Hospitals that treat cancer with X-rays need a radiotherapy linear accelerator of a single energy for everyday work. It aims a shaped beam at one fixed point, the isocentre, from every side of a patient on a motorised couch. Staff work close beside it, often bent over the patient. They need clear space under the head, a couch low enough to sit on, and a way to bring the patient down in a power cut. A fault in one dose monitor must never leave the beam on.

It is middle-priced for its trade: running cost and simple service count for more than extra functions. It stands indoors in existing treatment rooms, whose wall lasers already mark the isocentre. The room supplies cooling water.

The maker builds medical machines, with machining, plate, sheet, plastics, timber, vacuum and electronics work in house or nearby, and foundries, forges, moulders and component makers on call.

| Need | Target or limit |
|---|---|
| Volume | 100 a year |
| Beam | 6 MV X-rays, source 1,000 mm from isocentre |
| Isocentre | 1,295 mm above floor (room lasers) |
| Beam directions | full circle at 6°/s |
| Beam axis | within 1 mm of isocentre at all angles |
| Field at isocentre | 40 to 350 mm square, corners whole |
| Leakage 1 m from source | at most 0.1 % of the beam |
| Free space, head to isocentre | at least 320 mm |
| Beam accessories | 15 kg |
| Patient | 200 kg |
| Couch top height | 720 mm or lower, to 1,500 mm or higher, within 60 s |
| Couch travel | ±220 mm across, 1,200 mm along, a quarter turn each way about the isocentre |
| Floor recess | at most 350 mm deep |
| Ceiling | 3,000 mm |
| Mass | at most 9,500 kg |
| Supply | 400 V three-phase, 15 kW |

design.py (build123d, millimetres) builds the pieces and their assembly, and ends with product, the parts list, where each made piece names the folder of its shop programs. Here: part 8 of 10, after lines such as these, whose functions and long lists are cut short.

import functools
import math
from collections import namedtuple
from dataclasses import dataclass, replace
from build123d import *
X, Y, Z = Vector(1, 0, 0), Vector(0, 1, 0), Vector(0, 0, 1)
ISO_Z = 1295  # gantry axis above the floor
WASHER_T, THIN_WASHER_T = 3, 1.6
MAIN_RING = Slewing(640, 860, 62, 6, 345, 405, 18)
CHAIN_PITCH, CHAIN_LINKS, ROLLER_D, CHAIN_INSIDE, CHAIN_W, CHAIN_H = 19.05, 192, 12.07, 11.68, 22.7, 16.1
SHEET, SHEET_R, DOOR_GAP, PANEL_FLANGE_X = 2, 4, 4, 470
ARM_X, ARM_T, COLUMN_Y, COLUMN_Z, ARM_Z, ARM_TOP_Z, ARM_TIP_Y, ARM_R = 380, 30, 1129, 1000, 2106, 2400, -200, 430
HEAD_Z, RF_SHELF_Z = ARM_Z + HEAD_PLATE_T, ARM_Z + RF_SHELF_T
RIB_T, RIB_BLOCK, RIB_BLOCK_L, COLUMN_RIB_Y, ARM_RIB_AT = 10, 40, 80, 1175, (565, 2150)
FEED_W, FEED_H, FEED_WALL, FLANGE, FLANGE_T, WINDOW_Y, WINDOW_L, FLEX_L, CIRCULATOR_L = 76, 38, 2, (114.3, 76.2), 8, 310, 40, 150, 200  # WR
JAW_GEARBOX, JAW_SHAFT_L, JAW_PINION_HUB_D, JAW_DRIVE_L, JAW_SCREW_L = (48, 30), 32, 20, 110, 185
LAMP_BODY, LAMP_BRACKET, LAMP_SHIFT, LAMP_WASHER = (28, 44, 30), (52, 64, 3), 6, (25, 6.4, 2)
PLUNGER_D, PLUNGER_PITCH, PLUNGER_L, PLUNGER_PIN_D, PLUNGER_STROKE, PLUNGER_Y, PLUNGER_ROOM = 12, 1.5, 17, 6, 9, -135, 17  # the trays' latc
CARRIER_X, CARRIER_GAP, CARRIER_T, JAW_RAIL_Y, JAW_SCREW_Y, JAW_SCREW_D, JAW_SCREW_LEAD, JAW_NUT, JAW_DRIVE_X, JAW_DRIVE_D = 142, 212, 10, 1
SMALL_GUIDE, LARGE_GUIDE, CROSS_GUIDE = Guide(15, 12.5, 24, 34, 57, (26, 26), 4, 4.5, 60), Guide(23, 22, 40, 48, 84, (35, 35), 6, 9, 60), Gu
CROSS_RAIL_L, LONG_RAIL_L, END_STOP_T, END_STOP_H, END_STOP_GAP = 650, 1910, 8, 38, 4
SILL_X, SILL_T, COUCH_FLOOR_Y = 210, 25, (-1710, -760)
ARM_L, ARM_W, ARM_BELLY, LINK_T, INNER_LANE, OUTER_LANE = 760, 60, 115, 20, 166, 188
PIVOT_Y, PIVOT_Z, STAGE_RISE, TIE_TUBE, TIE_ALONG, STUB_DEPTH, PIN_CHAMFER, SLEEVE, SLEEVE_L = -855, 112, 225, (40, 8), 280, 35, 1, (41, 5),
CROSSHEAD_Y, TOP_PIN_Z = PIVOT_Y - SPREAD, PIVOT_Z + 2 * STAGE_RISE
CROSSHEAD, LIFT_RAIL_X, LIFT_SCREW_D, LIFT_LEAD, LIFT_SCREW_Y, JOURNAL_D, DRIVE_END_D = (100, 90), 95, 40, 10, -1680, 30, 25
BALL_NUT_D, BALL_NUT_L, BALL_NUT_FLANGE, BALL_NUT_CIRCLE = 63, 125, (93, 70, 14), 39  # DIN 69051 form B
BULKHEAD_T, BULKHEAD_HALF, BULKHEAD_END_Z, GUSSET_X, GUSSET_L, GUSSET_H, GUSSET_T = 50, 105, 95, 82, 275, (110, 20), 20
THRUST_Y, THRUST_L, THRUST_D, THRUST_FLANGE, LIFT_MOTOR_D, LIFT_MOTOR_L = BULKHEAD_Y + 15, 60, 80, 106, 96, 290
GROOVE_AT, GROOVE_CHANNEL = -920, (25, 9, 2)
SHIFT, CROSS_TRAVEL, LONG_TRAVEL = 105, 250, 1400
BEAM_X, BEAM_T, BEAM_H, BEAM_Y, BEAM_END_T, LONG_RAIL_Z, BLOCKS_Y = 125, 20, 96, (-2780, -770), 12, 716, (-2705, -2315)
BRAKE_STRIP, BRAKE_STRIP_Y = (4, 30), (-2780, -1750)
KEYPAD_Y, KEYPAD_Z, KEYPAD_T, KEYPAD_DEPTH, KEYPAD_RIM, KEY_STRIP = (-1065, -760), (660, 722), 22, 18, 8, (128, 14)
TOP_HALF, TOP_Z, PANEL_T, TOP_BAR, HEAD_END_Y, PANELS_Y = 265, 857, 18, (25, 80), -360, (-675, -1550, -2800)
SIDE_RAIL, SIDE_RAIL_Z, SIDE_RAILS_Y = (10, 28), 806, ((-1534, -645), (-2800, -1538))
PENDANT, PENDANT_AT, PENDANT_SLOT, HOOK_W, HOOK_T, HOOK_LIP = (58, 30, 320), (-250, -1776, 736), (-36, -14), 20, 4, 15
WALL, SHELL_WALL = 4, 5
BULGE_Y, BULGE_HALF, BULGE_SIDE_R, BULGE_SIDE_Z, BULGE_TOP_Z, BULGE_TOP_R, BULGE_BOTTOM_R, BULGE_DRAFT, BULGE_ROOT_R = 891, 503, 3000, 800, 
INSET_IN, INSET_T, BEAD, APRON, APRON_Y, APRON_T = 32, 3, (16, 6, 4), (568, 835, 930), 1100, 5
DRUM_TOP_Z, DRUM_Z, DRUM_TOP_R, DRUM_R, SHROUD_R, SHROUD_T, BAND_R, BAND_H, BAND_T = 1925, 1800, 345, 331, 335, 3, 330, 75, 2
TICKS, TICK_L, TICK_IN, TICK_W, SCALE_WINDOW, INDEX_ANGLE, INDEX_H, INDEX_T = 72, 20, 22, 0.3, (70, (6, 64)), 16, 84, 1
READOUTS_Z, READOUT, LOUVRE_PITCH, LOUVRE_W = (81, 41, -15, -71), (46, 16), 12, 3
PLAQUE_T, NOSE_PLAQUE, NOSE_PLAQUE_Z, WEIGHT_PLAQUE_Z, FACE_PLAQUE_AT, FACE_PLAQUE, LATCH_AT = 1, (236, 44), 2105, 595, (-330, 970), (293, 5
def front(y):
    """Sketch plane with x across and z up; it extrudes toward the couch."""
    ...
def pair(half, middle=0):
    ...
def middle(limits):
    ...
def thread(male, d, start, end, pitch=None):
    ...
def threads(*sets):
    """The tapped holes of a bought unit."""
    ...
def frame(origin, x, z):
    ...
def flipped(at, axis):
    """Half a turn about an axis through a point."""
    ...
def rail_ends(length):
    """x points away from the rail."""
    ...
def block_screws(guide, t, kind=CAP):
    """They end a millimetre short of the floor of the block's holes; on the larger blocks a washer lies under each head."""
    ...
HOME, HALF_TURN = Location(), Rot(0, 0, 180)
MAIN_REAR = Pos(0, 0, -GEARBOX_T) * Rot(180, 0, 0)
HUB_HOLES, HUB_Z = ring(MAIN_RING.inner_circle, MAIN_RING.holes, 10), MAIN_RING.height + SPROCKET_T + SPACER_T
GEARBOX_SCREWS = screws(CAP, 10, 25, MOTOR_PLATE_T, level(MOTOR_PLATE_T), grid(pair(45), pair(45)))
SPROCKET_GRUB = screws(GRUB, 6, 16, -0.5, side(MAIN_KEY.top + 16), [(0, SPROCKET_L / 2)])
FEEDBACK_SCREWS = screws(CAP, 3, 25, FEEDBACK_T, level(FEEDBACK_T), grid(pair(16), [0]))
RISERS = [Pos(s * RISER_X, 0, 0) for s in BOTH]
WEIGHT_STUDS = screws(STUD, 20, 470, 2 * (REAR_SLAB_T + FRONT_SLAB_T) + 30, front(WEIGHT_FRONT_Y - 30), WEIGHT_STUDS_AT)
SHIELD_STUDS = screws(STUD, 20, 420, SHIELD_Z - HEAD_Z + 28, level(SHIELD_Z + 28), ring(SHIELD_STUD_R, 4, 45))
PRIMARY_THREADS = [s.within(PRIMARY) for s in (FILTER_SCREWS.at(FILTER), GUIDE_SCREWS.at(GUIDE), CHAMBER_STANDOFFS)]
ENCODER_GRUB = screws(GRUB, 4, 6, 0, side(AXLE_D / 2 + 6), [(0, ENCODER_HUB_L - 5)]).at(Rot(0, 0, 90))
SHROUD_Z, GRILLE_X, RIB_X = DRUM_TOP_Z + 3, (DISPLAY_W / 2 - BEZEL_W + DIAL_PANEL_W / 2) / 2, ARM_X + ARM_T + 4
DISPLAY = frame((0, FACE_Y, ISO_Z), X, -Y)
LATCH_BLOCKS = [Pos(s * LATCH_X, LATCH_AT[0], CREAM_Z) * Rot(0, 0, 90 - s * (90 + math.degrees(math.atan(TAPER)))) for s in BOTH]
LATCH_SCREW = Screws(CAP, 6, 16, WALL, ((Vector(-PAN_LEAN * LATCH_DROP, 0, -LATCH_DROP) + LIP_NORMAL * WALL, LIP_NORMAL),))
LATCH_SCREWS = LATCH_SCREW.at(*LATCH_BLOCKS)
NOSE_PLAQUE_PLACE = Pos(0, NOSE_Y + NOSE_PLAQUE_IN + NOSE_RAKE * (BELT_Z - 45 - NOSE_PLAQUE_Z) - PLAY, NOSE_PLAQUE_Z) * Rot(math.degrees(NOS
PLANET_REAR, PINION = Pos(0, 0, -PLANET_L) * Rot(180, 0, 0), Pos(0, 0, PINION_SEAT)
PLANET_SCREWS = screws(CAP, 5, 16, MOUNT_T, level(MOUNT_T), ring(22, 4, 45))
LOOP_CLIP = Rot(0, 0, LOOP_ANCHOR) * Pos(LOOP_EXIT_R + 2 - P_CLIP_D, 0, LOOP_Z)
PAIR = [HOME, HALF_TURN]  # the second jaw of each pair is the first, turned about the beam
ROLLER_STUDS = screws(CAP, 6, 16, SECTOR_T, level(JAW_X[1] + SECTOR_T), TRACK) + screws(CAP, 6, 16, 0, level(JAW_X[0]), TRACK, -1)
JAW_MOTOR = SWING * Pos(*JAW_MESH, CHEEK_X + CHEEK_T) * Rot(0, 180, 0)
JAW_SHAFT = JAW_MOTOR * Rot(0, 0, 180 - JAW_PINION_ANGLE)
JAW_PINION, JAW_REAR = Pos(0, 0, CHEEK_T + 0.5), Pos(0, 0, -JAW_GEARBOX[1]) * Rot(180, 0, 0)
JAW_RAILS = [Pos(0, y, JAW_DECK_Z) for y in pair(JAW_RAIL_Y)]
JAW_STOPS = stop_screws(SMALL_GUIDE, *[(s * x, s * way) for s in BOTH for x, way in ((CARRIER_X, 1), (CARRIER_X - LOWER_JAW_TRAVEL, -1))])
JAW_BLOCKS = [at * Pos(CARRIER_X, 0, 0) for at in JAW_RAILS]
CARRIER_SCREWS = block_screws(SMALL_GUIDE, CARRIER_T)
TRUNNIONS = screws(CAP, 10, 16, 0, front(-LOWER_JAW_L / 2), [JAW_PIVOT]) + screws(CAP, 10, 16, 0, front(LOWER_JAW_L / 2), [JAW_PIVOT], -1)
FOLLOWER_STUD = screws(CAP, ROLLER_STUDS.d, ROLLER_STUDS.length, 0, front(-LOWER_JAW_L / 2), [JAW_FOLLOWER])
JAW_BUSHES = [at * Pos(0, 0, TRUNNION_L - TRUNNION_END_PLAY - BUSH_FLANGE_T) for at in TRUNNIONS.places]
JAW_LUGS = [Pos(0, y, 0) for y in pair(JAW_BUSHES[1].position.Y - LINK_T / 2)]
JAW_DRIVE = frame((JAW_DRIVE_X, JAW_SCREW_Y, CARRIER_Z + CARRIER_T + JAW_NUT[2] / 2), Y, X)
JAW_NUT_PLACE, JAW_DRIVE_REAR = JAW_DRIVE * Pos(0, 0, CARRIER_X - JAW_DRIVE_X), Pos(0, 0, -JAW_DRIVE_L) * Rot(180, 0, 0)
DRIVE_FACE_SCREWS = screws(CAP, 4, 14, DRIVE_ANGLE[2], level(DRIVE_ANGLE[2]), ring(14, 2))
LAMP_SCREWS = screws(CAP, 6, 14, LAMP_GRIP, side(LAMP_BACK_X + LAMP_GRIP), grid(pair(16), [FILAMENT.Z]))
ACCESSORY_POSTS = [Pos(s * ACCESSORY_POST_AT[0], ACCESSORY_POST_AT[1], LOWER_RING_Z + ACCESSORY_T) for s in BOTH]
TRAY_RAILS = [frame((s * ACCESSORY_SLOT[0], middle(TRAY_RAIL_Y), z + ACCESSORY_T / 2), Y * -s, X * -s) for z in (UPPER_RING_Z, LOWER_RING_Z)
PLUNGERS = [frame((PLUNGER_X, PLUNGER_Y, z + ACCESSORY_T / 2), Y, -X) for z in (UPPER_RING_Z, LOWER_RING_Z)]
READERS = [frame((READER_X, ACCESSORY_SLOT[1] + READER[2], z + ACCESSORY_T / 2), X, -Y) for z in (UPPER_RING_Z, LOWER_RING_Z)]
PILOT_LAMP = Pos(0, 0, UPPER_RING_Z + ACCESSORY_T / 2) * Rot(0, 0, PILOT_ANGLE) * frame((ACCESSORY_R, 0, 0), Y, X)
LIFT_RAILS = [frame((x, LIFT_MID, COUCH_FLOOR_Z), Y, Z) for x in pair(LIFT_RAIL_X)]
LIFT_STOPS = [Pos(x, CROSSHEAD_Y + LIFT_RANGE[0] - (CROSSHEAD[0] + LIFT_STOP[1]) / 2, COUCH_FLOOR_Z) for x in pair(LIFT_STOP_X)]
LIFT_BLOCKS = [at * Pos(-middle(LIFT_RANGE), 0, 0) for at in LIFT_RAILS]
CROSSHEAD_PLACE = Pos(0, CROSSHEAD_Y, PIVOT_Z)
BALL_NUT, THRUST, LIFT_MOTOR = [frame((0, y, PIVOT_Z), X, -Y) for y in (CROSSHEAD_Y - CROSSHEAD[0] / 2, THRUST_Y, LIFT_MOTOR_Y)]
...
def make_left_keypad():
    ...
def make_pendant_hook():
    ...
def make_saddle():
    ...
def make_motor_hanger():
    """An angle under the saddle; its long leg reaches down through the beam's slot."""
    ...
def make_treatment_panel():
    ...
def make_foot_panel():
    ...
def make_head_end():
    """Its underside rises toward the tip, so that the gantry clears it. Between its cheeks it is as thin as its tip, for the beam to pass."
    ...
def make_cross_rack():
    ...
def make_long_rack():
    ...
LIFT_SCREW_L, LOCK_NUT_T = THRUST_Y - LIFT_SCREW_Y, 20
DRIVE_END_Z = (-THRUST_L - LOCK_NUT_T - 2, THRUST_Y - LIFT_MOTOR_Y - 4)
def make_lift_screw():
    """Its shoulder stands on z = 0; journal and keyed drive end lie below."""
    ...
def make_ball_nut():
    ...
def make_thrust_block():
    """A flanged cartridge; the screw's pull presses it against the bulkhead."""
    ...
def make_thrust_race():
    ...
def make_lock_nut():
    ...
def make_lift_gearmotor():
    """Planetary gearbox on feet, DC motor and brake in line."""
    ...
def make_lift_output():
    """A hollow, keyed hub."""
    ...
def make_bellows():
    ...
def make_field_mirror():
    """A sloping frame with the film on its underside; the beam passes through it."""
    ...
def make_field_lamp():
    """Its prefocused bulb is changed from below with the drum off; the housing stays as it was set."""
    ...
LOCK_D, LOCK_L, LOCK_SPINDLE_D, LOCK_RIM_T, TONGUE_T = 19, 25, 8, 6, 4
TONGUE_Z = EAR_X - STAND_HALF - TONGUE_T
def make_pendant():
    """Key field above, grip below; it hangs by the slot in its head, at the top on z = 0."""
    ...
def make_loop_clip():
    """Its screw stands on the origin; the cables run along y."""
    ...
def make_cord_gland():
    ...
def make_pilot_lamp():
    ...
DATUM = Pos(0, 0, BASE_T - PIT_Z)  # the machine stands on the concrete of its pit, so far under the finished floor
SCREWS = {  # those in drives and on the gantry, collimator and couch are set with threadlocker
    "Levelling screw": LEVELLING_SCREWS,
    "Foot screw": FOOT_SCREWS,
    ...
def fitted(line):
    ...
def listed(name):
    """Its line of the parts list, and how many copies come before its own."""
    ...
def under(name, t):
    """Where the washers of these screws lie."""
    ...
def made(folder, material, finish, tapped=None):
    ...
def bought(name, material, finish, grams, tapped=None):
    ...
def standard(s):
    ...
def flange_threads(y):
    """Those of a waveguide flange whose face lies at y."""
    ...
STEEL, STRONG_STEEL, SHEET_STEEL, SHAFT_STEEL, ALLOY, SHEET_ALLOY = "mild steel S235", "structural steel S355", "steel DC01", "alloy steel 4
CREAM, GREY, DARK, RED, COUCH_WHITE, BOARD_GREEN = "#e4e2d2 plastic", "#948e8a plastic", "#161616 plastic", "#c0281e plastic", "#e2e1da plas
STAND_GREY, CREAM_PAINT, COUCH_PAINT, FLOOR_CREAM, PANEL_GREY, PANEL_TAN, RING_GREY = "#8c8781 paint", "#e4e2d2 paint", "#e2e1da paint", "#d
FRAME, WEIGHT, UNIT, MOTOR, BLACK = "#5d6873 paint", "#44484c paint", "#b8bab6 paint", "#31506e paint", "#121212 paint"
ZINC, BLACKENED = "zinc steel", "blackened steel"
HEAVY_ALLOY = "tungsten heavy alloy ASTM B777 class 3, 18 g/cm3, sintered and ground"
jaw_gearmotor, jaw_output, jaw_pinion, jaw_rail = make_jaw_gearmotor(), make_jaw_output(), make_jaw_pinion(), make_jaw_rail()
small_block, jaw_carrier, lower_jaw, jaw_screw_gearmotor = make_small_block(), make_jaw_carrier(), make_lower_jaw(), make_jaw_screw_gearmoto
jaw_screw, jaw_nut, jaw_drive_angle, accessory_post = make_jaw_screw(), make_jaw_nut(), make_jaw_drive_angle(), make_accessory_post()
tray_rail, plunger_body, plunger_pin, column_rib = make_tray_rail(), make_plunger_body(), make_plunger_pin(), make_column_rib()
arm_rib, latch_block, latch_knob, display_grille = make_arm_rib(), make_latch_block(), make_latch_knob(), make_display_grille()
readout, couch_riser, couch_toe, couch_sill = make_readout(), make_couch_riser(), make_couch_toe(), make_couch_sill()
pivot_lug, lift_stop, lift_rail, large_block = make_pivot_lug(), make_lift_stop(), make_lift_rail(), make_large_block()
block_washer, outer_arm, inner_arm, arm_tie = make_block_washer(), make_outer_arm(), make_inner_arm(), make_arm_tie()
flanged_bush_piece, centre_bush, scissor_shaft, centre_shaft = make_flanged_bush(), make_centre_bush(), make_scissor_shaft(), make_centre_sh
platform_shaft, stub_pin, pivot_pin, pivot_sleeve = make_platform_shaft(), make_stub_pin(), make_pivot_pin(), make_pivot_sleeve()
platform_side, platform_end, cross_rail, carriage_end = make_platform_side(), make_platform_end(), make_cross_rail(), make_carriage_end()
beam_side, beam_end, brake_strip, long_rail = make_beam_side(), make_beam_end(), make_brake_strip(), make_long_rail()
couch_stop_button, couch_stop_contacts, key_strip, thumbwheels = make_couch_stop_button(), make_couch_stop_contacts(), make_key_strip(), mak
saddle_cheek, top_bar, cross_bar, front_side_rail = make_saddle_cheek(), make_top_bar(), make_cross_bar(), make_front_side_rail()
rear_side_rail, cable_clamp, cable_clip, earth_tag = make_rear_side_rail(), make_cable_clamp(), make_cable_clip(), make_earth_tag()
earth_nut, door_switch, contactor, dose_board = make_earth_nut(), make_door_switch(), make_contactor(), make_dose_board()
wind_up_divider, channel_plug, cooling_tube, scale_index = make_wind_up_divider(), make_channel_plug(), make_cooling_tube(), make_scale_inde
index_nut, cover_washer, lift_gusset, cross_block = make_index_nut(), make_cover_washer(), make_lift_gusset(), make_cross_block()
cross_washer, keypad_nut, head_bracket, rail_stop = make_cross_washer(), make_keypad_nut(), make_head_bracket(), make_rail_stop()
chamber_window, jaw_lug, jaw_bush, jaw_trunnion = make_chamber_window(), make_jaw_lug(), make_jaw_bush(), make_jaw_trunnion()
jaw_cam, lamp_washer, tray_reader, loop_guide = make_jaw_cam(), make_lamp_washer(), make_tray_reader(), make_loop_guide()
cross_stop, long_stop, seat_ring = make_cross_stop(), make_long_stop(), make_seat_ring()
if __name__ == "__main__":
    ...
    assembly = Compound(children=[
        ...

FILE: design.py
        *[DATUM * at * JAW_MOTOR * jaw_gearmotor for at in PAIR],  # Jaw gearmotor
        *[DATUM * at * JAW_SHAFT * jaw_output for at in PAIR],  # Jaw output
        *[DATUM * at * JAW_SHAFT * JAW_PINION * jaw_pinion for at in PAIR],  # Jaw pinion
        *fitted("Jaw set screw"),  # Jaw set screw
        *fitted("Jaw motor screw"),  # Jaw motor screw
        DATUM * make_jaw_deck(),  # Jaw deck-1
        *fitted("Jaw deck screw"),  # Jaw deck screw
        *[DATUM * at * jaw_rail for at in JAW_RAILS],  # Jaw rail
        *[DATUM * at * block * small_block for at in PAIR for block in JAW_BLOCKS],  # Small block
        *fitted("Jaw stop"),  # Jaw stop
        *[DATUM * at * jaw_carrier for at in PAIR],  # Jaw carrier
        *[DATUM * at * lower_jaw for at in PAIR],  # Lower jaw
        *[DATUM * at * lug * jaw_lug for at in PAIR for lug in JAW_LUGS],  # Jaw lug
        *[DATUM * at * bush * jaw_bush for at in PAIR for bush in JAW_BUSHES],  # Jaw bush
        *[DATUM * at * jaw_trunnion for at in TRUNNIONS.at(*PAIR).places],  # Jaw trunnion
        *[DATUM * at * jaw_cam for at in PAIR],  # Jaw cam
        *fitted("Lower jaw screw"),  # Lower jaw screw
        *fitted("Carrier screw"),  # Carrier screw

        *[DATUM * at * JAW_DRIVE * jaw_screw_gearmotor for at in PAIR],  # Jaw screw gearmotor
        *[DATUM * at * JAW_DRIVE * jaw_screw for at in PAIR],  # Jaw screw
        *[DATUM * at * JAW_NUT_PLACE * jaw_nut for at in PAIR],  # Jaw nut
        *fitted("Jaw nut screw"),  # Jaw nut screw
        *[DATUM * at * jaw_drive_angle for at in PAIR],  # Jaw drive angle
        *fitted("Drive face screw"),  # Drive face screw
        DATUM * make_field_mirror(),  # Field mirror-1
        DATUM * make_field_lamp(),  # Field lamp-1
        DATUM * make_lamp_bracket(),  # Lamp bracket-1
        *[DATUM * at * lamp_washer for at in under("Lamp screw", LAMP_WASHER[2])],  # Lamp washer
        DATUM * make_loop_wall(),  # Loop wall-1
        DATUM * make_loop_floor(),  # Loop floor-1
        DATUM * LOOP_CLIP * make_loop_clip(),  # Loop clip-1
        *fitted("Loop standoff"),  # Loop standoff
        *fitted("Loop floor screw"),  # Loop floor screw
        *fitted("Loop wall screw"),  # Loop wall screw
        *fitted("Optics screw"),  # Optics screw
        DATUM * make_collimator_drum(),  # Collimator drum-1
        DATUM * Pos(0, 0, DRUM_TOP_Z - WALL) * make_drum_ledge(),  # Drum ledge-1
        DATUM * Pos(0, 0, DRUM_TOP_Z) * make_collimator_scale(),  # Collimator scale-1
        DATUM * make_crosshair(),  # Crosshair-1
        DATUM * make_interface_plate(),  # Interface plate-1
        DATUM * make_upper_accessory_ring(),  # Upper accessory ring-1
        DATUM * make_lower_accessory_ring(),  # Lower accessory ring-1
        *[DATUM * at * accessory_post for at in ACCESSORY_POSTS],  # Accessory post
        *[DATUM * at * tray_rail for at in TRAY_RAILS],  # Tray rail
        *[DATUM * at * plunger_body for at in PLUNGERS],  # Plunger body
        *[DATUM * at * plunger_pin for at in PLUNGERS],  # Plunger pin
        *[DATUM * at * tray_reader for at in READERS],  # Tray reader
        DATUM * PILOT_LAMP * make_pilot_lamp(),  # Pilot lamp-1
        *fitted("Upper ring screw"),  # Upper ring screw
        *fitted("Post screw"),  # Post screw
        *fitted("Tray rail screw"),  # Tray rail screw
        DATUM * make_right_rear_hood(),  # Right rear hood-1
        DATUM * make_left_rear_hood(),  # Left rear hood-1
        DATUM * make_head_hood(),  # Head hood-1
        DATUM * make_head_skirt(),  # Head skirt-1
        DATUM * make_right_rear_tray(),  # Right rear tray-1
        DATUM * make_left_rear_tray(),  # Left rear tray-1
        DATUM * make_right_side_shell(),  # Right side shell-1
        DATUM * make_left_side_shell(),  # Left side shell-1
        DATUM * make_weight_cover(),  # Weight cover-1
        DATUM * make_belt_strip(),  # Belt strip-1
        DATUM * make_apron(),  # Apron-1
        DATUM * make_head_pan(),  # Head pan-1
        DATUM * THROAT_FRAME.location * make_throat_panel(),  # Throat panel-1
        DATUM * front(BULGE_Y).location * make_weight_inset(),  # Weight inset-1
        DATUM * front(BULGE_Y).location * make_weight_bead(),  # Weight bead-1
        DATUM * Pos(0, 0, SHROUD_Z) * make_collimator_shroud(),  # Collimator shroud-1
        *[DATUM * at * Pos(0, 0, SHROUD_Z) * Rot(0, 0, -INDEX_ANGLE / 2) * scale_index for at in PAIR],  # Scale index
        *fitted("Index screw"),  # Index screw
        *[DATUM * at * index_nut for at in SCREWS["Index screw"].nuts],  # Index nut
        *[DATUM * at * column_rib for at in [HOME, flipped((0, 0, ISO_Z), Y)]],  # Column rib
        *[DATUM * at * arm_rib for at in [HOME, flipped((0, ARM_RIB_AT[0], 0), Z)]],  # Arm rib
        *fitted("Rib screw"),  # Rib screw
        *[DATUM * at * cover_washer for name in ("Rib screw", "Skirt screw", "Apron screw", "Pan screw") for at in under(name, THIN_WASHER_T)],  # Cover washer
        *[DATUM * at * latch_block for at in LATCH_BLOCKS],  # Latch block
        *[DATUM * at * latch_knob for at in LATCH_SCREWS.places],  # Latch knob
        *fitted("Back standoff"),  # Back standoff
        *fitted("Hood standoff"),  # Hood standoff
        *fitted("Hump standoff"),  # Hump standoff
        *fitted("Hump screw"),  # Hump screw
        *fitted("Skirt standoff"),  # Skirt standoff
        *fitted("Pan standoff"),  # Pan standoff
        *fitted("Weight standoff"),  # Weight standoff
        *fitted("Back screw"),  # Back screw
        *fitted("Hood screw"),  # Hood screw
        *fitted("Pan screw"),  # Pan screw
        DATUM * DISPLAY * make_display_bezel(),  # Display bezel-1
        *[DATUM * DISPLAY * at * display_grille for at in PAIR],  # Display grille
        DATUM * DISPLAY * make_dial_mask(),  # Dial mask-1
        DATUM * DISPLAY * make_dial(),  # Dial-1
        *[DATUM * DISPLAY * Pos(0, z, 0) * readout for z in READOUTS_Z],  # Readout
        *fitted("Bezel screw"),  # Bezel screw
        DATUM * DISPLAY * Pos(FACE_PLAQUE_AT[0], FACE_PLAQUE_AT[1] - ISO_Z, 0) * make_face_plaque(),  # Face plaque-1
        DATUM * front(BULGE_Y - INSET_T).location * make_weight_plaque(),  # Weight plaque-1
        DATUM * NOSE_PLAQUE_PLACE * make_nose_plaque(),  # Nose plaque-1
        DATUM * make_turntable_deck(),  # Turntable deck-1
        DATUM * make_floor_ring(),  # Floor ring-1
        DATUM * make_floor_dish(),  # Floor dish-1
        *fitted("Floor ring screw"),  # Floor ring screw
        *fitted("Dish screw"),  # Dish screw
        DATUM * make_dish_cap(),  # Dish cap-1
        DATUM * DISH_PLUG * make_dish_plug(),  # Dish plug-1
        *fitted("Dish cap screw"),  # Dish cap screw
        *[DATUM * at * couch_riser for at in RISERS],  # Couch riser
        *[DATUM * at * couch_toe for at in RISERS],  # Couch toe
        DATUM * make_couch_floor(),  # Couch floor-1
        *[DATUM * at * couch_sill for at in [HOME, Pos(-2 * SILL_X - SILL_T, 0, 0)]],  # Couch sill
        *[DATUM * Pos(x, 0, 0) * pivot_lug for x in (-2 * INNER_LANE - LINK_T, 0)],  # Pivot lug
        *[DATUM * at * lift_stop for at in LIFT_STOPS],  # Lift stop
        DATUM * make_lift_bulkhead(),  # Lift bulkhead-1
        *[DATUM * Pos(x, 0, 0) * lift_gusset for x in (0, -2 * GUSSET_X - GUSSET_T)],  # Lift gusset
        *fitted("Riser screw"),  # Riser screw
        *[DATUM * at * lift_rail for at in LIFT_RAILS],  # Lift rail
        *[DATUM * at * large_block for at in [*LIFT_BLOCKS, *[CARRIAGE * at for at in LONG_BLOCKS]]],  # Large block
        *[DATUM * at * Pos(0, 0, -WASHER_T) * block_washer for at in BLOCK_SCREWS.places],  # Block washer
        DATUM * CROSSHEAD_PLACE * make_crosshead(),  # Crosshead-1
        *fitted("Crosshead screw"),  # Crosshead screw
        DATUM * THRUST * make_lift_screw(),  # Lift screw-1
        DATUM * BALL_NUT * make_ball_nut(),  # Ball nut-1
        *fitted("Ball nut screw"),  # Ball nut screw
        DATUM * THRUST * make_thrust_block(),  # Thrust block-1
        DATUM * THRUST * make_thrust_race(),  # Thrust race-1
        DATUM * THRUST * Pos(0, 0, -THRUST_L) * make_lock_nut(),  # Lock nut-1
        *fitted("Thrust screw"),  # Thrust screw
        DATUM * LIFT_MOTOR * make_lift_gearmotor(),  # Lift gearmotor-1
        DATUM * LIFT_MOTOR * make_lift_output(),  # Lift output-1
        *fitted("Lift set screw"),  # Lift set screw
        *[DATUM * at * outer_arm for at in OUTER_PLACES],  # Outer arm
        *[DATUM * pair_at * at * inner_arm for pair_at in (PUSH_ARMS, HINGE_ARMS) for at in INNER_ARMS],  # Inner arm
        *[DATUM * at * Pos(TIE_ALONG, 0, 0) * arm_tie for at in (PUSH_ARMS, HINGE_ARMS)],  # Arm tie
        *fitted("Arm set screw"),  # Arm set screw
        *fitted("Centre set screw"),  # Centre set screw
        *[DATUM * at * flanged_bush_piece for at in [*[pair_at * at for pair_at in (PUSH_ARMS, HINGE_ARMS) for at in ARM_BUSHES], *BASE_BUSHES, *LUG_BUSHES, *SLIDERS]],  # Flanged bush
        *[DATUM * pair_at * at * centre_bush for pair_at in (PUSH_ARMS, HINGE_ARMS) for at in CENTRE_BUSHES],  # Centre bush
        *[DATUM * at * Pos(eye, 0, 0) * scissor_shaft for at, eye in zip((PIVOT_ARMS, SLIDE_ARMS), EYES)],  # Scissor shaft
        *[DATUM * at * centre_shaft for at in [PIVOT_ARMS, SLIDE_ARMS]],  # Centre shaft
        *[DATUM * frame((0, y, TOP_PIN_Z), Y, X) * platform_shaft for y in (PIVOT_Y, CROSSHEAD_Y)],  # Platform shaft
        *[DATUM * frame((x, CROSSHEAD_Y, PIVOT_Z), Y, X) * stub_pin for x in pair(INNER_LANE - STUB_DEPTH + STUB_L / 2)],  # Stub pin
        *[DATUM * frame((x, PIVOT_Y, PIVOT_Z), Y, X) * pivot_pin for x in pair(INNER_LANE + PIVOT_PIN_L / 2)],  # Pivot pin
        *[DATUM * at * pivot_sleeve for at in TOP_BUSHES],  # Pivot sleeve
        DATUM * make_couch_base_cover(),  # Couch base cover-1
        DATUM * make_bellows(),  # Bellows-1
        *fitted("Bellows foot screw"),  # Bellows foot screw
        *fitted("Bellows top screw"),  # Bellows top screw
        DATUM * make_platform_lip(),  # Platform lip-1
        *[DATUM * at * platform_side for at in [HOME, Pos(-2 * SILL_X - SILL_T, 0, 0)]],  # Platform side
        *[DATUM * at * platform_end for at in ENDS],  # Platform end
        DATUM * Pos(0, GROOVE_AT, GROOVE_Z) * make_platform_channel(),  # Platform channel-1
        *fitted("Platform set screw"),  # Platform set screw
        DATUM * make_platform_cover(),  # Platform cover-1
        *fitted("Platform cover screw"),  # Platform cover screw
        DATUM * CROSS_RACK * make_cross_rack(),  # Cross rack-1
        *fitted("Cross rack screw"),  # Cross rack screw
        *[DATUM * at * cross_rail for at in CROSS_RAILS],  # Cross rail
        *fitted("Cross rail screw"),  # Cross rail screw
        *[DATUM * at * end * cross_stop for at in CROSS_RAILS for end in rail_ends(CROSS_RAIL_L)],  # Cross stop
        *[DATUM * CARRIAGE * at * cross_block for at in CROSS_RAILS],  # Cross block
        *[DATUM * at * cross_washer for at in under("Carriage end screw", THIN_WASHER_T)],  # Cross washer
        *[DATUM * CARRIAGE * at * carriage_end for at in ENDS],  # Carriage end
        DATUM * CARRIAGE * make_carriage_floor(),  # Carriage floor-1
        *fitted("Carriage screw"),  # Carriage screw
        *[DATUM * Pos(SHIFT + x, 0, 0) * beam_side for x in (0, -2 * BEAM_X - BEAM_T)],  # Beam side
        *[DATUM * Pos(SHIFT, y, 0) * beam_end for y in BEAM_ENDS_Y],  # Beam end
        *fitted("Beam screw"),  # Beam screw
        *fitted("Beam end screw"),  # Beam end screw
        DATUM * CARRIAGE * make_left_beam_lid(),  # Left beam lid-1
        DATUM * CARRIAGE * make_right_beam_lid(),  # Right beam lid-1
        *[DATUM * Pos(SHIFT + x, 0, 0) * brake_strip for x in (0, -2 * (BEAM_X + BEAM_T) - BRAKE_STRIP[0])],  # Brake strip
        *fitted("Brake strip screw"),  # Brake strip screw
        *[DATUM * CARRIAGE * at * long_rail for at in LONG_RAILS],  # Long rail
        *fitted("Long rail screw"),  # Long rail screw
        *[DATUM * CARRIAGE * at * end * long_stop for at in LONG_RAILS for end in rail_ends(LONG_RAIL_L)],  # Long stop
        DATUM * CARRIAGE * LONG_RACK * make_long_rack(),  # Long rack-1
        *fitted("Long rack screw"),  # Long rack screw
        DATUM * CARRIAGE * make_right_side_cover(),  # Right side cover-1
        DATUM * CARRIAGE * make_right_keypad(),  # Right keypad-1
        DATUM * CARRIAGE * make_left_side_cover(),  # Left side cover-1
        DATUM * CARRIAGE * make_left_keypad(),  # Left keypad-1
        *fitted("Cover standoff"),  # Cover standoff
        *[DATUM * CARRIAGE * at * couch_stop_button for at in COUCH_STOPS],  # Couch stop button
        *[DATUM * CARRIAGE * at * couch_stop_contacts for at in COUCH_STOPS],  # Couch stop contacts
        *[DATUM * CARRIAGE * at * key_strip for at in KEY_STRIPS],  # Key strip
        *[DATUM * CARRIAGE * at * thumbwheels for at in THUMBWHEELS],  # Thumbwheels
        *fitted("Keypad screw"),  # Keypad screw
        *[DATUM * at * keypad_nut for at in SCREWS["Keypad screw"].nuts],  # Keypad nut
        DATUM * CARRIAGE * make_pendant_hook(),  # Pendant hook-1
        *fitted("Hook standoff"),  # Hook standoff
        DATUM * CARRIAGE * Pos(PENDANT_AT) * make_pendant(),  # Pendant-1
        DATUM * CARRIAGE * make_saddle(),  # Saddle-1
        *[DATUM * CARRIAGE * at * saddle_cheek for at in (HOME, flipped((0, middle(BLOCKS_Y), 0), Z))],  # Saddle cheek
        DATUM * CARRIAGE * HANGER * make_motor_hanger(),  # Motor hanger-1
        *fitted("Saddle screw"),  # Saddle screw
        *fitted("Hanger screw"),  # Hanger screw
        *fitted("Hanger motor screw"),  # Hanger motor screw
        *fitted("Saddle cheek screw"),  # Saddle cheek screw
        *[DATUM * Pos(SHIFT + x, 0, 0) * top_bar for x in (0, -TOP_BAR_X - TOP_HALF)],  # Top bar
        *[DATUM * CARRIAGE * at * cross_bar for at in CROSS_BARS],  # Cross bar
        *fitted("Top bar screw"),  # Top bar screw
        *fitted("Top bar dowel"),  # Top bar dowel
        *[DATUM * Pos(SHIFT + x, 0, 0) * head_bracket for x in (0, -2 * HEAD_BRACKET_X)],  # Head bracket
        *fitted("Cross bar screw"),  # Cross bar screw
        *[DATUM * at * front_side_rail for at in [CARRIAGE, CARRIAGE * flipped((0, 0, SIDE_RAIL_Z), Y)]],  # Front side rail
        *[DATUM * at * rear_side_rail for at in [CARRIAGE, CARRIAGE * flipped((0, 0, SIDE_RAIL_Z), Y)]],  # Rear side rail
        *fitted("Side rail screw"),  # Side rail screw
        *[DATUM * CARRIAGE * at * rail_stop for at in RAIL_STOPS],  # Rail stop
        DATUM * CARRIAGE * make_head_end(),  # Head end-1
        *fitted("Head end screw"),  # Head end screw
        DATUM * CARRIAGE * make_treatment_panel(),  # Treatment panel-1
        DATUM * CARRIAGE * make_foot_panel(),  # Foot panel-1
        *fitted("Treatment panel screw"),  # Treatment panel screw
        *fitted("Foot panel screw"),  # Foot panel screw
        *fitted("Strap screw"),  # Strap screw
        *[DATUM * at * cable_clamp for at in CLAMPS],  # Cable clamp
        *fitted("Clamp screw"),  # Clamp screw
        *[DATUM * at * cable_clip for at in CLIPS],  # Cable clip
        *fitted("Clip screw"),  # Clip screw
        DATUM * GROMMET_PLACE * make_platform_grommet(),  # Platform grommet-1
        *[DATUM * at * loop_guide for at in LOOP_GUIDES],  # Loop guide
        *[DATUM * at * earth_tag for at in [*EARTH_TAGS, *DOOR_TAGS, *COUCH_TAGS]],  # Earth tag
        *fitted("Earth screw"),  # Earth screw
        *fitted("Door earth screw"),  # Door earth screw
        *[DATUM * at * earth_nut for at in DOOR_EARTH_SCREW.at(*DOOR_TAGS).nuts],  # Earth nut
        DATUM * CARRIAGE * GLAND * make_cord_gland(),  # Cord gland-1
    ])

    product = {
        "name": "6 MV radiotherapy linear accelerator with turntable couch",
        "yearly": 100,
        "pieces": {
            **{name: standard(s) for name, s in SCREWS.items() if listed(name)[0] == name},
            "Base plate": made("base_plate", STEEL, FRAME),
            "Base web": made("base_web", STEEL, FRAME),
            "Stand pad": made("stand_pad", STEEL, FRAME),
            "Pit wall": made("pit_wall", STEEL, FRAME),
            "Floor rim": made("floor_rim", STEEL, "#34332f paint"),
            "Stand foot": made("stand_foot", STEEL, FRAME),
            "Stand front plate": made("stand_front_plate", STEEL, FRAME),
            "Stand side frame": made("stand_side_frame", STEEL, FRAME),
            "Lower shelf": made("lower_shelf", STEEL, FRAME),
            "Upper shelf": made("upper_shelf", STEEL, FRAME),
            "Stand tie": made("stand_tie", STEEL, FRAME),
            "Lock keeper": made("lock_keeper", STEEL, FRAME),
            "Scale axle": made("scale_axle", STEEL, ZINC),
            "Gantry scale": made("gantry_scale", SHEET_ALLOY, "aluminium"),
            "Plinth": made("plinth", SHEET_STEEL, BLACK),
            "Plinth screw": {**standard(SCREWS["Plinth screw"]), "finish": BLACKENED},
            "Right front cover": made("right_front_cover", SHEET_STEEL, STAND_GREY),
            "Right door": made("right_door", SHEET_STEEL, STAND_GREY),
            "Left front cover": made("left_front_cover", SHEET_STEEL, STAND_GREY),
            "Left door": made("left_door", SHEET_STEEL, STAND_GREY),
            "Cover lug": made("cover_lug", STEEL, STAND_GREY),
            "Stand side panel": made("stand_side_panel", SHEET_STEEL, STAND_GREY),
            "Stand rear panel": made("stand_rear_panel", SHEET_STEEL, STAND_GREY),
            "Stand lid": made("stand_lid", SHEET_STEEL, STAND_GREY),
            "Hinge pin": bought("lift-off barrel hinge for welding, 14 x 80, pin 8", STEEL, STAND_GREY, 58),
            "Hinge socket": bought("lift-off barrel hinge for welding, 14 x 80, pin 8", STEEL, STAND_GREY, 35),
            "Recess dish": bought("recessed mounting dish 110 x 130", "stainless steel", "chrome", 380),
            "Recess nut": {"bought": "ISO10511 M4"},

            "Stand stop button": bought("emergency stop button 22 mm, twist release, 2 NC, 24 V 3 A", "plastic", RED, 25, [thread(True, 22, (0, 0, 0), (0, 0, -12), 1)]),
            "Stand stop contacts": bought("emergency stop button 22 mm, twist release, 2 NC, 24 V 3 A", "plastic", DARK, 35, [thread(False, 22, (0, 0, -SHEET), (0, 0, -13), 1)]),
            "Lock housing": bought("quarter-turn door lock with key-locking wing knob", "zinc", DARK, 65, [thread(True, LOCK_D, (0, 0, 0), (0, 0, -LOCK_L), 1)]),
            "Lock ring": bought("quarter-turn door lock with key-locking wing knob", "steel", ZINC, 3, [thread(False, LOCK_D, (0, 0, 0), (0, 0, 3), 1)]),
            "Lock knob": bought("quarter-turn door lock with key-locking wing knob", "zinc", DARK, 60, [thread(True, LOCK_SPINDLE_D, (0, 0, -LOCK_L), (0, 0, TONGUE_Z))]),
            "Lock tongue": bought("quarter-turn door lock with key-locking wing knob", "steel", ZINC, 58, [thread(False, LOCK_SPINDLE_D, (0, 0, -LOCK_L), (0, 0, TONGUE_Z))]),
            "Mains box": bought("mains connector box 400 V 32 A with breaker, earth stud and console socket", "steel", UNIT, 4500),
            "Transformer": bought("three-phase transformer 400/208 V 15 kVA with a fuse terminal for each outgoing line", "steel", "#6b4a32 paint", 115000),
            "Water tank": bought("cooling water tank 22 l with level switch and 48 C temperature switch, filled", "stainless steel", "stainless steel", 28000),
            "Water pump": bought("circulating pump 208 V 370 W with flow switch", "cast iron", MOTOR, 9000),
            "Charging supply": bought("high-voltage charging supply 208 V to 12 kV, 6 kW", "steel", UNIT, 48000),
            "Heat exchanger": bought("brazed plate heat exchanger 10 kW with thermostatic valve, set to 40 C", "stainless steel", "copper", 7600),
            "Gas bottle": bought("sulphur hexafluoride bottle 5 l with regulator and pressure switch, in its cradle", "steel", "#2f6b45 paint", 12000),
            "Servo amplifier": bought("DC servo amplifier 180 V 12 A peak with brake output", "aluminium", DARK, 2200),
            "Power supply": bought("enclosed power supply 208 V to 24 V 25 A", "aluminium", "aluminium", 1500),
            "Contactor": bought("contactor, 3 poles 50 A with mirror contact, coil 24 V", "plastic", UNIT, 900),
            "Lowering unit": bought("emergency lowering supply 180 V 6 A with battery, charger, changeover relay and hold-to-run button", "steel", UNIT, 11000),
            "Door switch": bought("door interlock switch with plunger, 24 V 3 A", "plastic", DARK, 80),
            "Interlock board": made("interlock_board", "FR4", BOARD_GREEN),
            "Dose board": made("dose_board", "FR4", BOARD_GREEN),
            "Driver board": made("driver_board", "FR4", BOARD_GREEN),
            "Main outer ring": bought("sealed crossed roller slewing ring 640 x 860 x 62 with dowel holes", "bearing steel", "ground steel", 52000),
            "Main inner ring": bought("sealed crossed roller slewing ring 640 x 860 x 62 with dowel holes", "bearing steel", "ground steel", 54000, [thread(False, 20, (x, y, MAIN_RING.height), (x, y, MAIN_RING.step)) for x, y in HUB_HOLES]),
            "Chain wheel": made("chain_wheel", "steel C45", BLACKENED),
            "Seat ring": made("seat_ring", STEEL, FRAME),
            "Bearing spacer": made("bearing_spacer", STEEL, FRAME),
            "Chain": bought(f"roller chain 12B-1, {CHAIN_LINKS} pitches", "steel", "grey steel", 4540),
            "Motor plate": made("motor_plate", STEEL, ZINC),
            "Motor post": made("motor_post", STEEL, ZINC),
            "Main gearmotor": bought("DC worm gear motor 180 V 0.55 kW, 190:1, with spring brake", "cast iron", MOTOR, 20000, threads(GEARBOX_SCREWS, FEEDBACK_SCREWS.at(MAIN_REAR))),
            "Main output": bought("DC worm gear motor 180 V 0.55 kW, 190:1, with spring brake", "steel", "bright steel", 750),
            "Sprocket": bought("sprocket 12B-1, 15 teeth, bore 30, keyway 8", "steel C45", "steel", 1030, threads(SPROCKET_GRUB)),
            "Feedback box": bought("geared position sensor with two potentiometers and two limit switches, 5 V", "plastic", "#27508c plastic", 70),
            "Gantry back plate": made("gantry_back_plate", STRONG_STEEL, FRAME, threads(WEIGHT_STUDS)),
            "Gantry arm": made("gantry_arm", STRONG_STEEL, FRAME),
            "Wind-up flange": made("wind_up_flange", STEEL, FRAME),
            "Wind-up core": made("wind_up_core", SHEET_STEEL, FRAME),
            "Wind-up divider": made("wind_up_divider", SHEET_STEEL, FRAME),
            "Encoder case": bought("absolute encoder with hollow shaft 25, 5 V, analogue output", "aluminium", DARK, 280),
            "Encoder hub": bought("absolute encoder with hollow shaft 25, 5 V, analogue output", "steel", "bright steel", 290, [thread(False, ENCODER_GRUB.d, p, p - out * ENCODER_GRUB.length) for p, out in ENCODER_GRUB.seats]),
            "Head plate": made("head_plate", STRONG_STEEL, FRAME, [thread(False, 20, (p.X, p.Y, HEAD_Z), (p.X, p.Y, ARM_Z)) for p, _ in SHIELD_STUDS.seats]),
            "Microwave shelf": made("microwave_shelf", STEEL, FRAME),
            "Hood bow": made("hood_bow", STEEL, FRAME),
            "Rib block": made("rib_block", STEEL, FRAME),
            "Rear weight": made("rear_weight", STEEL, WEIGHT),
            "Front weight": made("front_weight", STEEL, WEIGHT),
            "Shield base": made("shield_base", STEEL, WEIGHT),
            "Shield ring": made("shield_ring", STEEL, WEIGHT),
            "Shield collar": made("shield_collar", STEEL, WEIGHT),
            "Shield cap": made("shield_cap", STEEL, WEIGHT),
            "Shield crown": made("shield_crown", STEEL, WEIGHT),
            "Gun shield": made("gun_shield", STEEL, WEIGHT),
            "Gun frame": made("gun_frame", STEEL, ZINC),
            "Shield lid": bought(f"shield plate 30 thick, {HEAVY_ALLOY}", "tungsten", "grey steel", 25300),
            "Gun boot": bought("screened silicone high-voltage boot 40 kV", "silicone", DARK, 120),
            "Trim weight": made("trim_weight", STEEL, WEIGHT),
            "Large washer": {"bought": "ISO7089 M20"},
            "Large nut": {"bought": "ISO4032 M20"},
            "Chamber foil": made("chamber_foil", "PET", "#b9772c plastic"),
            "Chamber ring": made("chamber_ring", "acrylic", "clear"),
            "Chamber window": made("chamber_window", SHEET_ALLOY, "aluminium"),
            "Primary collimator": bought(f"collimator cone 220 x 80, {HEAVY_ALLOY}", "tungsten", "grey steel", 53000, threads(*PRIMARY_THREADS)),
            "Flattening filter": made("flattening_filter", "copper", "copper"),
            "Target block": made("target_block", "copper", "copper"),
            "Channel plug": made("channel_plug", "copper", "copper"),
            "Target": bought("tungsten target disc 6.35 x 1", "tungsten", "grey steel", 0.6),
            "Guide cell": made("guide_cell", "copper", "copper"),
            "Fed cell": made("fed_cell", "copper", "copper"),
            "Side cavity": made("side_cavity", "copper", "copper"),
            "Tuning post": made("tuning_post", "copper", "copper"),
            "Anode block": made("anode_block", "copper", "copper"),
            "Feed guide": made("feed_guide", "copper", "copper"),
            "Pinch-off tube": made("pinch_off_tube", "copper", "copper"),
            "Gun collar": made("gun_collar", "stainless steel 304", "stainless steel"),
            "Window collar": made("window_collar", "stainless steel 304", "stainless steel"),
            "Pump neck": made("pump_neck", "stainless steel 304", "stainless steel"),
            "Cooling tube": made("cooling_tube", "copper", "copper"),
            "Ion pump": bought("ion pump 2 l/s, 3 kV, with weld flange and removable magnet", "stainless steel 304", "stainless steel", 1400),
            "Electron gun": bought("diode electron gun 25 kV with heater and ceramic insulator, on a stainless weld flange", "stainless steel 304", "white", 180),
            "Microwave window": bought("WR284 ceramic window, weld flange to CPR284F with gas seal", "stainless steel 304", "stainless steel", 1000, flange_threads(WINDOW_L)),
            "Circulator": bought("WR284 circulator 3 MW, CPR284F, with water load and dual directional coupler", "aluminium", "#9aa3ad paint", 16200, flange_threads(FLANGE_T) + flange_threads(CIRCULATOR_L)),
            "Flexible guide": bought("WR284 seamless corrugated waveguide 150 long, 3 MW at 2 bar, offset 2 mm, CPR284F with gas seals", "brass", "brass", 950),
            "Magnetron": bought("magnetron 2993 to 3002 MHz, 2.5 MW, 45 kV, with motor tuner and CPR284F output, in its electromagnet", "copper", "copper", 8000),
            "Magnetron magnet": bought("magnetron 2993 to 3002 MHz, 2.5 MW, 45 kV, with motor tuner and CPR284F output, in its electromagnet", "steel", "#a33a2a paint", 52000),
            "Frequency control": bought("automatic frequency control 3 GHz, phase detector and tuner amplifier, 24 V 1 A", "aluminium", UNIT, 900),
            "Range projector": bought("optical distance indicator, scale projector 24 V 20 W", "aluminium", DARK, 320),
            "Modulator": bought("line modulator 12 kV, 5 us, with thyratron, cover interlock, discharge relay, and supplies from 208 V for heaters, magnet, ion pump and chamber bias", "steel", UNIT, 62000),
            "Pulse transformer": bought("oil-filled pulse transformer 45 kV 110 A with gun tap and heater windings", "steel", "#55606b paint", 42000),
            "Planetary gearmotor": bought("planetary gear motor 24 V 60 W, 30 rpm, 10 N m, with brake and release", "steel", DARK, 1700, threads(PLANET_SCREWS, FEEDBACK_SCREWS.at(PLANET_REAR))),
            "Planetary output": bought("planetary gear motor 24 V 60 W, 30 rpm, 10 N m, with brake and release", "steel", "bright steel", 120),
            "Pinion": made("pinion", "steel C45", BLACKENED),
            "Motor mount": made("motor_mount", STEEL, ZINC),
            "Head outer ring": bought("sealed crossed roller slewing ring 260 x 400 x 40 with dowel holes", "bearing steel", "ground steel", 10000),
            "Head inner ring": bought("sealed crossed roller slewing ring 260 x 400 x 40 with dowel holes", "bearing steel", "ground steel", 8800),
            "Ring gear": made("ring_gear", "steel C45", BLACKENED),
            "Collimator top plate": made("collimator_top_plate", STEEL, ZINC),
            "Collimator pillar": made("collimator_pillar", STEEL, ZINC),
            "Jaw cheek": made("jaw_cheek", "steel C45", BLACKENED),
            "Upper jaw": bought(f"curved jaw block 78 thick, {HEAVY_ALLOY}", "tungsten", "grey steel", 31700, threads(replace(ROLLER_STUDS, grip=0))),
            "Jaw sector": made("jaw_sector", "steel C45", BLACKENED),
            "Track roller": bought("cam follower 16 x 11, stud M6", "bearing steel", "bright steel", 19, [thread(True, 6, (0, 0, 0), (0, 0, -ROLLER_STUDS.length))]),
            "Jaw gearmotor": bought("self-locking worm gear motor 24 V 15 W, 3 rpm, 6 N m", "zinc", DARK, 520, threads(FEEDBACK_SCREWS.at(JAW_REAR))),
            "Jaw output": bought("self-locking worm gear motor 24 V 15 W, 3 rpm, 6 N m", "steel", "bright steel", 40),
            "Jaw pinion": made("jaw_pinion", "steel C45", BLACKENED),
            "Jaw deck": made("jaw_deck", STEEL, ZINC),
            "Jaw rail": bought("profile rail guide 15, rails cut to length", "bearing steel", "ground steel", 490, threads(JAW_STOPS)),
            "Small block": bought("profile rail guide 15, rails cut to length", "bearing steel", "steel", 150, threads(CARRIER_SCREWS)),
            "Jaw carrier": made("jaw_carrier", STEEL, ZINC),
            "Lower jaw": bought(f"straight jaw block 78 thick, {HEAVY_ALLOY}", "tungsten", "grey steel", 34500, threads(TRUNNIONS, FOLLOWER_STUD)),
            "Jaw lug": made("jaw_lug", STEEL, ZINC),
            "Jaw bush": bought("flanged bronze bush 12 x 16 x 22, graphite plugs", "bronze", "bronze", 20),
            "Jaw trunnion": bought("shoulder screw ISO 7379, 12 x 40, M10", "steel", BLACKENED, 62, [thread(True, TRUNNIONS.d, (0, 0, 0), (0, 0, -TRUNNIONS.length))]),
            "Jaw cam": made("jaw_cam", "steel C45", BLACKENED),
            "Jaw screw gearmotor": bought("gear motor 24 V 20 W, 200 rpm, with self-locking lead screw Tr10 x 2 and bronze nut", "steel", DARK, 480, threads(DRIVE_FACE_SCREWS, FEEDBACK_SCREWS.at(JAW_DRIVE_REAR))),
            "Jaw screw": bought("gear motor 24 V 20 W, 200 rpm, with self-locking lead screw Tr10 x 2 and bronze nut", "steel", "bright steel", 150, [thread(True, JAW_SCREW_D, (0, 0, 10), (0, 0, JAW_SCREW_L), JAW_SCREW_LEAD)]),
            "Jaw nut": bought("gear motor 24 V 20 W, 200 rpm, with self-locking lead screw Tr10 x 2 and bronze nut", "bronze", "bronze", 190, [thread(False, JAW_SCREW_D, (0, 0, -JAW_NUT[0] / 2), (0, 0, JAW_NUT[0] / 2), JAW_SCREW_LEAD)]),
            "Jaw drive angle": made("jaw_drive_angle", ALLOY, "aluminium"),
            "Field mirror": bought("film mirror in its frame", "aluminium", "chrome", 120),
            "Field lamp": bought("halogen field lamp 24 V 50 W, prefocused, in its housing", "aluminium", DARK, 110, threads(LAMP_SCREWS)),
            "Lamp bracket": made("lamp_bracket", SHEET_STEEL, ZINC),
            "Lamp washer": bought("wide washer 6.4 x 25 x 2", "steel", ZINC, 7),
            "Loop wall": made("loop_wall", ALLOY, "aluminium"),
            "Loop floor": made("loop_floor", SHEET_ALLOY, "aluminium"),
            "Loop clip": bought("P-clip 15, cushioned", "steel", ZINC, 8),
            "Collimator drum": made("collimator_drum", "ABS", GREY),
            "Drum ledge": made("drum_ledge", "ABS", GREY),
            "Collimator scale": made("collimator_scale", SHEET_ALLOY, BLACK),
            "Crosshair": made("crosshair", "acrylic", "clear"),
            "Interface plate": made("interface_plate", "stainless steel 304", "chrome"),
            "Upper accessory ring": made("upper_accessory_ring", ALLOY, RING_GREY),
            "Lower accessory ring": made("lower_accessory_ring", ALLOY, RING_GREY),
            "Accessory post": made("accessory_post", ALLOY, "#b4b1ad paint"),
            "Tray rail": made("tray_rail", ALLOY, "aluminium"),
            "Plunger body": bought("index plunger M12x1.5, pin 6, travel 9, no rest position, with position sensor", "steel", ZINC, 18, [thread(True, PLUNGER_D, (0, 0, 0), (0, 0, -PLUNGER_L), PLUNGER_PITCH)]),
            "Plunger pin": bought("index plunger M12x1.5, pin 6, travel 9, no rest position, with position sensor", "steel", DARK, 14),
            "Tray reader": bought("optical code reader, 4 bits and latch input, 5 V, voltage output", "plastic", DARK, 30),
            "Pilot lamp": bought("green LED indicator 6 mm, 24 V", "plastic", "#7be04a plastic", 1),
            "Right rear hood": made("right_rear_hood", "ABS", CREAM),
            "Left rear hood": made("left_rear_hood", "ABS", CREAM),
            "Head hood": made("head_hood", "ABS", CREAM),
            "Head skirt": made("head_skirt", "ABS", CREAM),
            "Right rear tray": made("right_rear_tray", "ABS", CREAM),
            "Left rear tray": made("left_rear_tray", "ABS", CREAM),
            "Right side shell": made("right_side_shell", "ABS", CREAM),
            "Left side shell": made("left_side_shell", "ABS", CREAM),
            "Weight cover": made("weight_cover", "ABS", CREAM),
            "Belt strip": made("belt_strip", "ABS", CREAM),
            "Apron": made("apron", "ABS", CREAM),
            "Head pan": made("head_pan", "ABS", GREY),
            "Throat panel": made("throat_panel", SHEET_ALLOY, "#948e8a paint"),
            "Weight inset": made("weight_inset", "ABS", GREY),
            "Weight bead": made("weight_bead", "ABS", CREAM),
            "Collimator shroud": made("collimator_shroud", "ABS", GREY),
            "Scale index": made("scale_index", "PET", "clear"),
            "Index nut": {"bought": "ISO10511 M3"},
            "Cover washer": {"bought": "ISO7089 M6"},
            "Hump screw": {**standard(SCREWS["Hump screw"]), "finish": CREAM_PAINT},
            "Column rib": made("column_rib", "ABS", CREAM),
            "Arm rib": made("arm_rib", "ABS", CREAM),
            "Latch block": made("latch_block", "ABS", CREAM),
            "Latch knob": bought("knurled thumb screw M6 x 16", "stainless steel", "chrome", 35, [thread(True, 6, (0, 0, 0), (0, 0, -LATCH_SCREW.length))]),
            "Hood screw": {**standard(SCREWS["Hood screw"]), "finish": CREAM_PAINT},
            "Display bezel": made("display_bezel", "ABS", DARK),
            "Display grille": made("display_grille", "ABS", "#34363b plastic"),
            "Dial mask": made("dial_mask", "acrylic", "#0b0b0a plastic"),
            "Dial": made("dial", "acrylic", "#2b2722 plastic"),
            "Readout": bought("serial LED readout, 4 red digits, 24 V", "plastic", "#b3261a plastic", 18),
            "Bezel screw": {**standard(SCREWS["Bezel screw"]), "finish": BLACKENED},
            "Face plaque": made("face_plaque", SHEET_ALLOY, BLACK),
            "Weight plaque": made("weight_plaque", SHEET_ALLOY, BLACK),
            "Nose plaque": made("nose_plaque", SHEET_ALLOY, BLACK),
            "Turntable deck": made("turntable_deck", STEEL, FRAME),
            "Floor ring": made("floor_ring", SHEET_ALLOY, FLOOR_CREAM),
            "Floor dish": made("floor_dish", SHEET_ALLOY, FLOOR_CREAM),
            "Dish cap": made("dish_cap", SHEET_ALLOY, FLOOR_CREAM),
            "Dish plug": bought("flat blanking plug for a 30 mm hole in 4 mm plate", "rubber", "#dcd6ae plastic", 7),
            "Couch riser": made("couch_riser", STEEL, FRAME),
            "Couch toe": made("couch_toe", STRONG_STEEL, FRAME),
            "Couch floor": made("couch_floor", STRONG_STEEL, FRAME),
            "Couch sill": made("couch_sill", STRONG_STEEL, FRAME),
            "Pivot lug": made("pivot_lug", STRONG_STEEL, FRAME),
            "Lift stop": made("lift_stop", STEEL, FRAME),
            "Lift bulkhead": made("lift_bulkhead", STRONG_STEEL, FRAME),
            "Lift gusset": made("lift_gusset", STRONG_STEEL, FRAME),
            "Lift rail": bought("profile rail guide 25, rails cut to length", "bearing steel", "ground steel", 1445),
            "Large block": bought("profile rail guide 25, rails cut to length", "bearing steel", "steel", 510, threads(block_screws(LARGE_GUIDE, 10))),
            "Block washer": bought("hardened washer 6.4 x 12 x 3", "steel", BLACKENED, 1.9),
            "Crosshead": made("crosshead", STRONG_STEEL, ZINC),
            "Lift screw": bought("ball screw and nut 40 x 10, six turns, with safety nut, thread 490 long, 75 kN dynamic, 225 kN static", "bearing steel", "bright steel", 5000, [thread(True, LIFT_SCREW_D, (0, 0, 0), (0, 0, LIFT_SCREW_L), LIFT_LEAD), thread(True, JOURNAL_D, (0, 0, -THRUST_L), (0, 0, DRIVE_END_Z[0]), 1.5)]),
            "Ball nut": bought("ball screw and nut 40 x 10, six turns, with safety nut, thread 490 long, 75 kN dynamic, 225 kN static", "bearing steel", "grey steel", 2050, [thread(False, LIFT_SCREW_D, (0, 0, BALL_NUT_FLANGE[2]), (0, 0, BALL_NUT_FLANGE[2] - BALL_NUT_L), LIFT_LEAD)]),
            "Thrust block": bought("flanged thrust bearing unit 30 x 80, needle and axial roller bearing, 200 kN static", "steel", BLACKENED, 2200),
            "Thrust race": bought("flanged thrust bearing unit 30 x 80, needle and axial roller bearing, 200 kN static", "bearing steel", "ground steel", 880),
            "Lock nut": bought("precision lock nut M30 x 1.5, 50 x 20, with locking pegs, 230 kN", "steel", "steel", 190, [thread(False, JOURNAL_D, (0, 0, 0), (0, 0, -LOCK_NUT_T), 1.5)]),
            "Lift gearmotor": bought("DC planetary gear motor 180 V 0.75 kW, 45 rpm, 140 N m, with spring brake", "steel", MOTOR, 14000, threads(FEEDBACK_SCREWS.at(LIFT_REAR))),
            "Lift output": bought("DC planetary gear motor 180 V 0.75 kW, 45 rpm, 140 N m, with spring brake", "steel", "bright steel", 880, threads(LIFT_GRUB)),
            "Outer arm": made("outer_arm", STRONG_STEEL, FRAME),
            "Inner arm": made("inner_arm", STRONG_STEEL, FRAME),
            "Arm tie": made("arm_tie", STEEL, FRAME),
            "Flanged bush": bought("flanged bronze bush 30 x 34 x 22, graphite plugs", "bronze", "bronze", 45),
            "Centre bush": bought("flanged bronze bush 40 x 44 x 22, graphite plugs", "bronze", "bronze", 55),
            "Scissor shaft": made("scissor_shaft", SHAFT_STEEL, "ground steel"),
            "Centre shaft": made("centre_shaft", SHAFT_STEEL, "ground steel"),
            "Platform shaft": made("platform_shaft", SHAFT_STEEL, "ground steel"),
            "Stub pin": made("stub_pin", SHAFT_STEEL, "ground steel"),
            "Pivot pin": made("pivot_pin", SHAFT_STEEL, "ground steel"),
            "Pivot sleeve": made("pivot_sleeve", STEEL, ZINC),
            "Couch base cover": made("couch_base_cover", "ABS", COUCH_WHITE),
            "Bellows": bought("pleated lift bellows with end frames, 150 to 1220 high", "fabric", "#77757a fabric", 5800),
            "Platform lip": made("platform_lip", STEEL, COUCH_PAINT),
            "Platform side": made("platform_side", STRONG_STEEL, COUCH_PAINT),
            "Platform end": made("platform_end", STEEL, COUCH_PAINT),
            "Platform channel": made("platform_channel", STEEL, COUCH_PAINT),
            "Platform cover": made("platform_cover", SHEET_STEEL, COUCH_PAINT),
            "Cross rack": bought("rack module 2 on a foot, 554 long", "steel", BLACKENED, 1250),
            "Cross rack screw": {**standard(SCREWS["Cross rack screw"]), "finish": BLACKENED},
            "Cross rail": bought("profile rail guide 30 with long blocks, rails cut to length", "bearing steel", "ground steel", 2900, threads(CROSS_STOP_SCREWS)),
            "Cross stop": bought("end stop for profile rail 30, tempered steel with polyurethane buffer 90 Shore A", "steel", ZINC, 65),
            "Cross block": bought("profile rail guide 30 with long blocks, rails cut to length", "bearing steel", "steel", 1160, threads(block_screws(CROSS_GUIDE, 10))),
            "Cross washer": {"bought": "ISO7089 M8"},
            "Carriage end": made("carriage_end", ALLOY, COUCH_PAINT),
            "Carriage floor": made("carriage_floor", ALLOY, COUCH_PAINT),
            "Beam side": made("beam_side", ALLOY, COUCH_PAINT),
            "Beam end": made("beam_end", ALLOY, COUCH_PAINT),
            "Left beam lid": made("left_beam_lid", ALLOY, COUCH_PAINT),
            "Right beam lid": made("right_beam_lid", ALLOY, COUCH_PAINT),
            "Loop guide": made("loop_guide", ALLOY, "aluminium"),
            "Platform grommet": bought("oval grommet 46 x 24 for 2 mm sheet", "rubber", "black rubber", 2),
            "Brake strip": made("brake_strip", STEEL, "#3c3c38 paint"),
            "Brake strip screw": {**standard(SCREWS["Brake strip screw"]), "finish": BLACKENED},
            "Long rail": bought("profile rail guide 25, rails cut to length", "bearing steel", "#4a4843 steel", 6130, threads(LONG_STOP_SCREWS)),
            "Long stop": bought("end stop for profile rail 25, tempered steel with polyurethane buffer 90 Shore A", "steel", BLACKENED, 55),
            "Long rack": bought("rack module 2 on a foot, 1460 long", "steel", BLACKENED, 6300),
            "Right side cover": made("right_side_cover", "ABS", COUCH_WHITE),
            "Right keypad": made("right_keypad", "ABS", "#7d7470 plastic"),
            "Left side cover": made("left_side_cover", "ABS", COUCH_WHITE),
            "Left keypad": made("left_keypad", "ABS", "#7d7470 plastic"),
            "Couch stop button": bought("emergency stop button 16 mm, twist release, 2 NC, 24 V 3 A", "plastic", RED, 10, [thread(True, 16, (0, 0, 0), (0, 0, -12), 1)]),
            "Couch stop contacts": bought("emergency stop button 16 mm, twist release, 2 NC, 24 V 3 A", "plastic", DARK, 15, [thread(False, 16, (0, 0, KEYPAD_DEPTH - KEYPAD_T), (0, 0, -13), 1)]),
            "Key strip": bought("sealed key strip, 7 keys, 24 V", "plastic", "white plastic", 20),
            "Thumbwheels": bought("strip of 4 speed thumbwheels, 5 V", "plastic", "#4b4745 plastic", 35),
            "Keypad nut": {"bought": "ISO10511 M4"},
            "Pendant hook": made("pendant_hook", "stainless steel 304", "stainless steel"),
            "Pendant": bought("hand pendant with enabling bars, 24 V", "plastic", DARK, 450),
            "Saddle": made("saddle", ALLOY, BLACK),
            "Saddle cheek": made("saddle_cheek", ALLOY, BLACK),
            "Motor hanger": made("motor_hanger", STEEL, ZINC),
            "Top bar": made("top_bar", STRONG_STEEL, BLACK),
            "Head bracket": made("head_bracket", STRONG_STEEL, BLACK),
            "Cross bar": made("cross_bar", ALLOY, BLACK),
            "Top bar screw": {**standard(SCREWS["Top bar screw"]), "finish": BLACKENED},
            "Cross bar screw": {**standard(SCREWS["Cross bar screw"]), "finish": ZINC},
            "Front side rail": made("front_side_rail", ALLOY, "aluminium"),
            "Rear side rail": made("rear_side_rail", ALLOY, "aluminium"),
            "Rail stop": made("rail_stop", "stainless steel 304", "stainless steel"),
            "Side rail screw": {**standard(SCREWS["Side rail screw"]), "finish": BLACKENED},
            "Head end": made("head_end", "MDF", PANEL_GREY),
            "Treatment panel": made("treatment_panel", "plywood", PANEL_TAN),
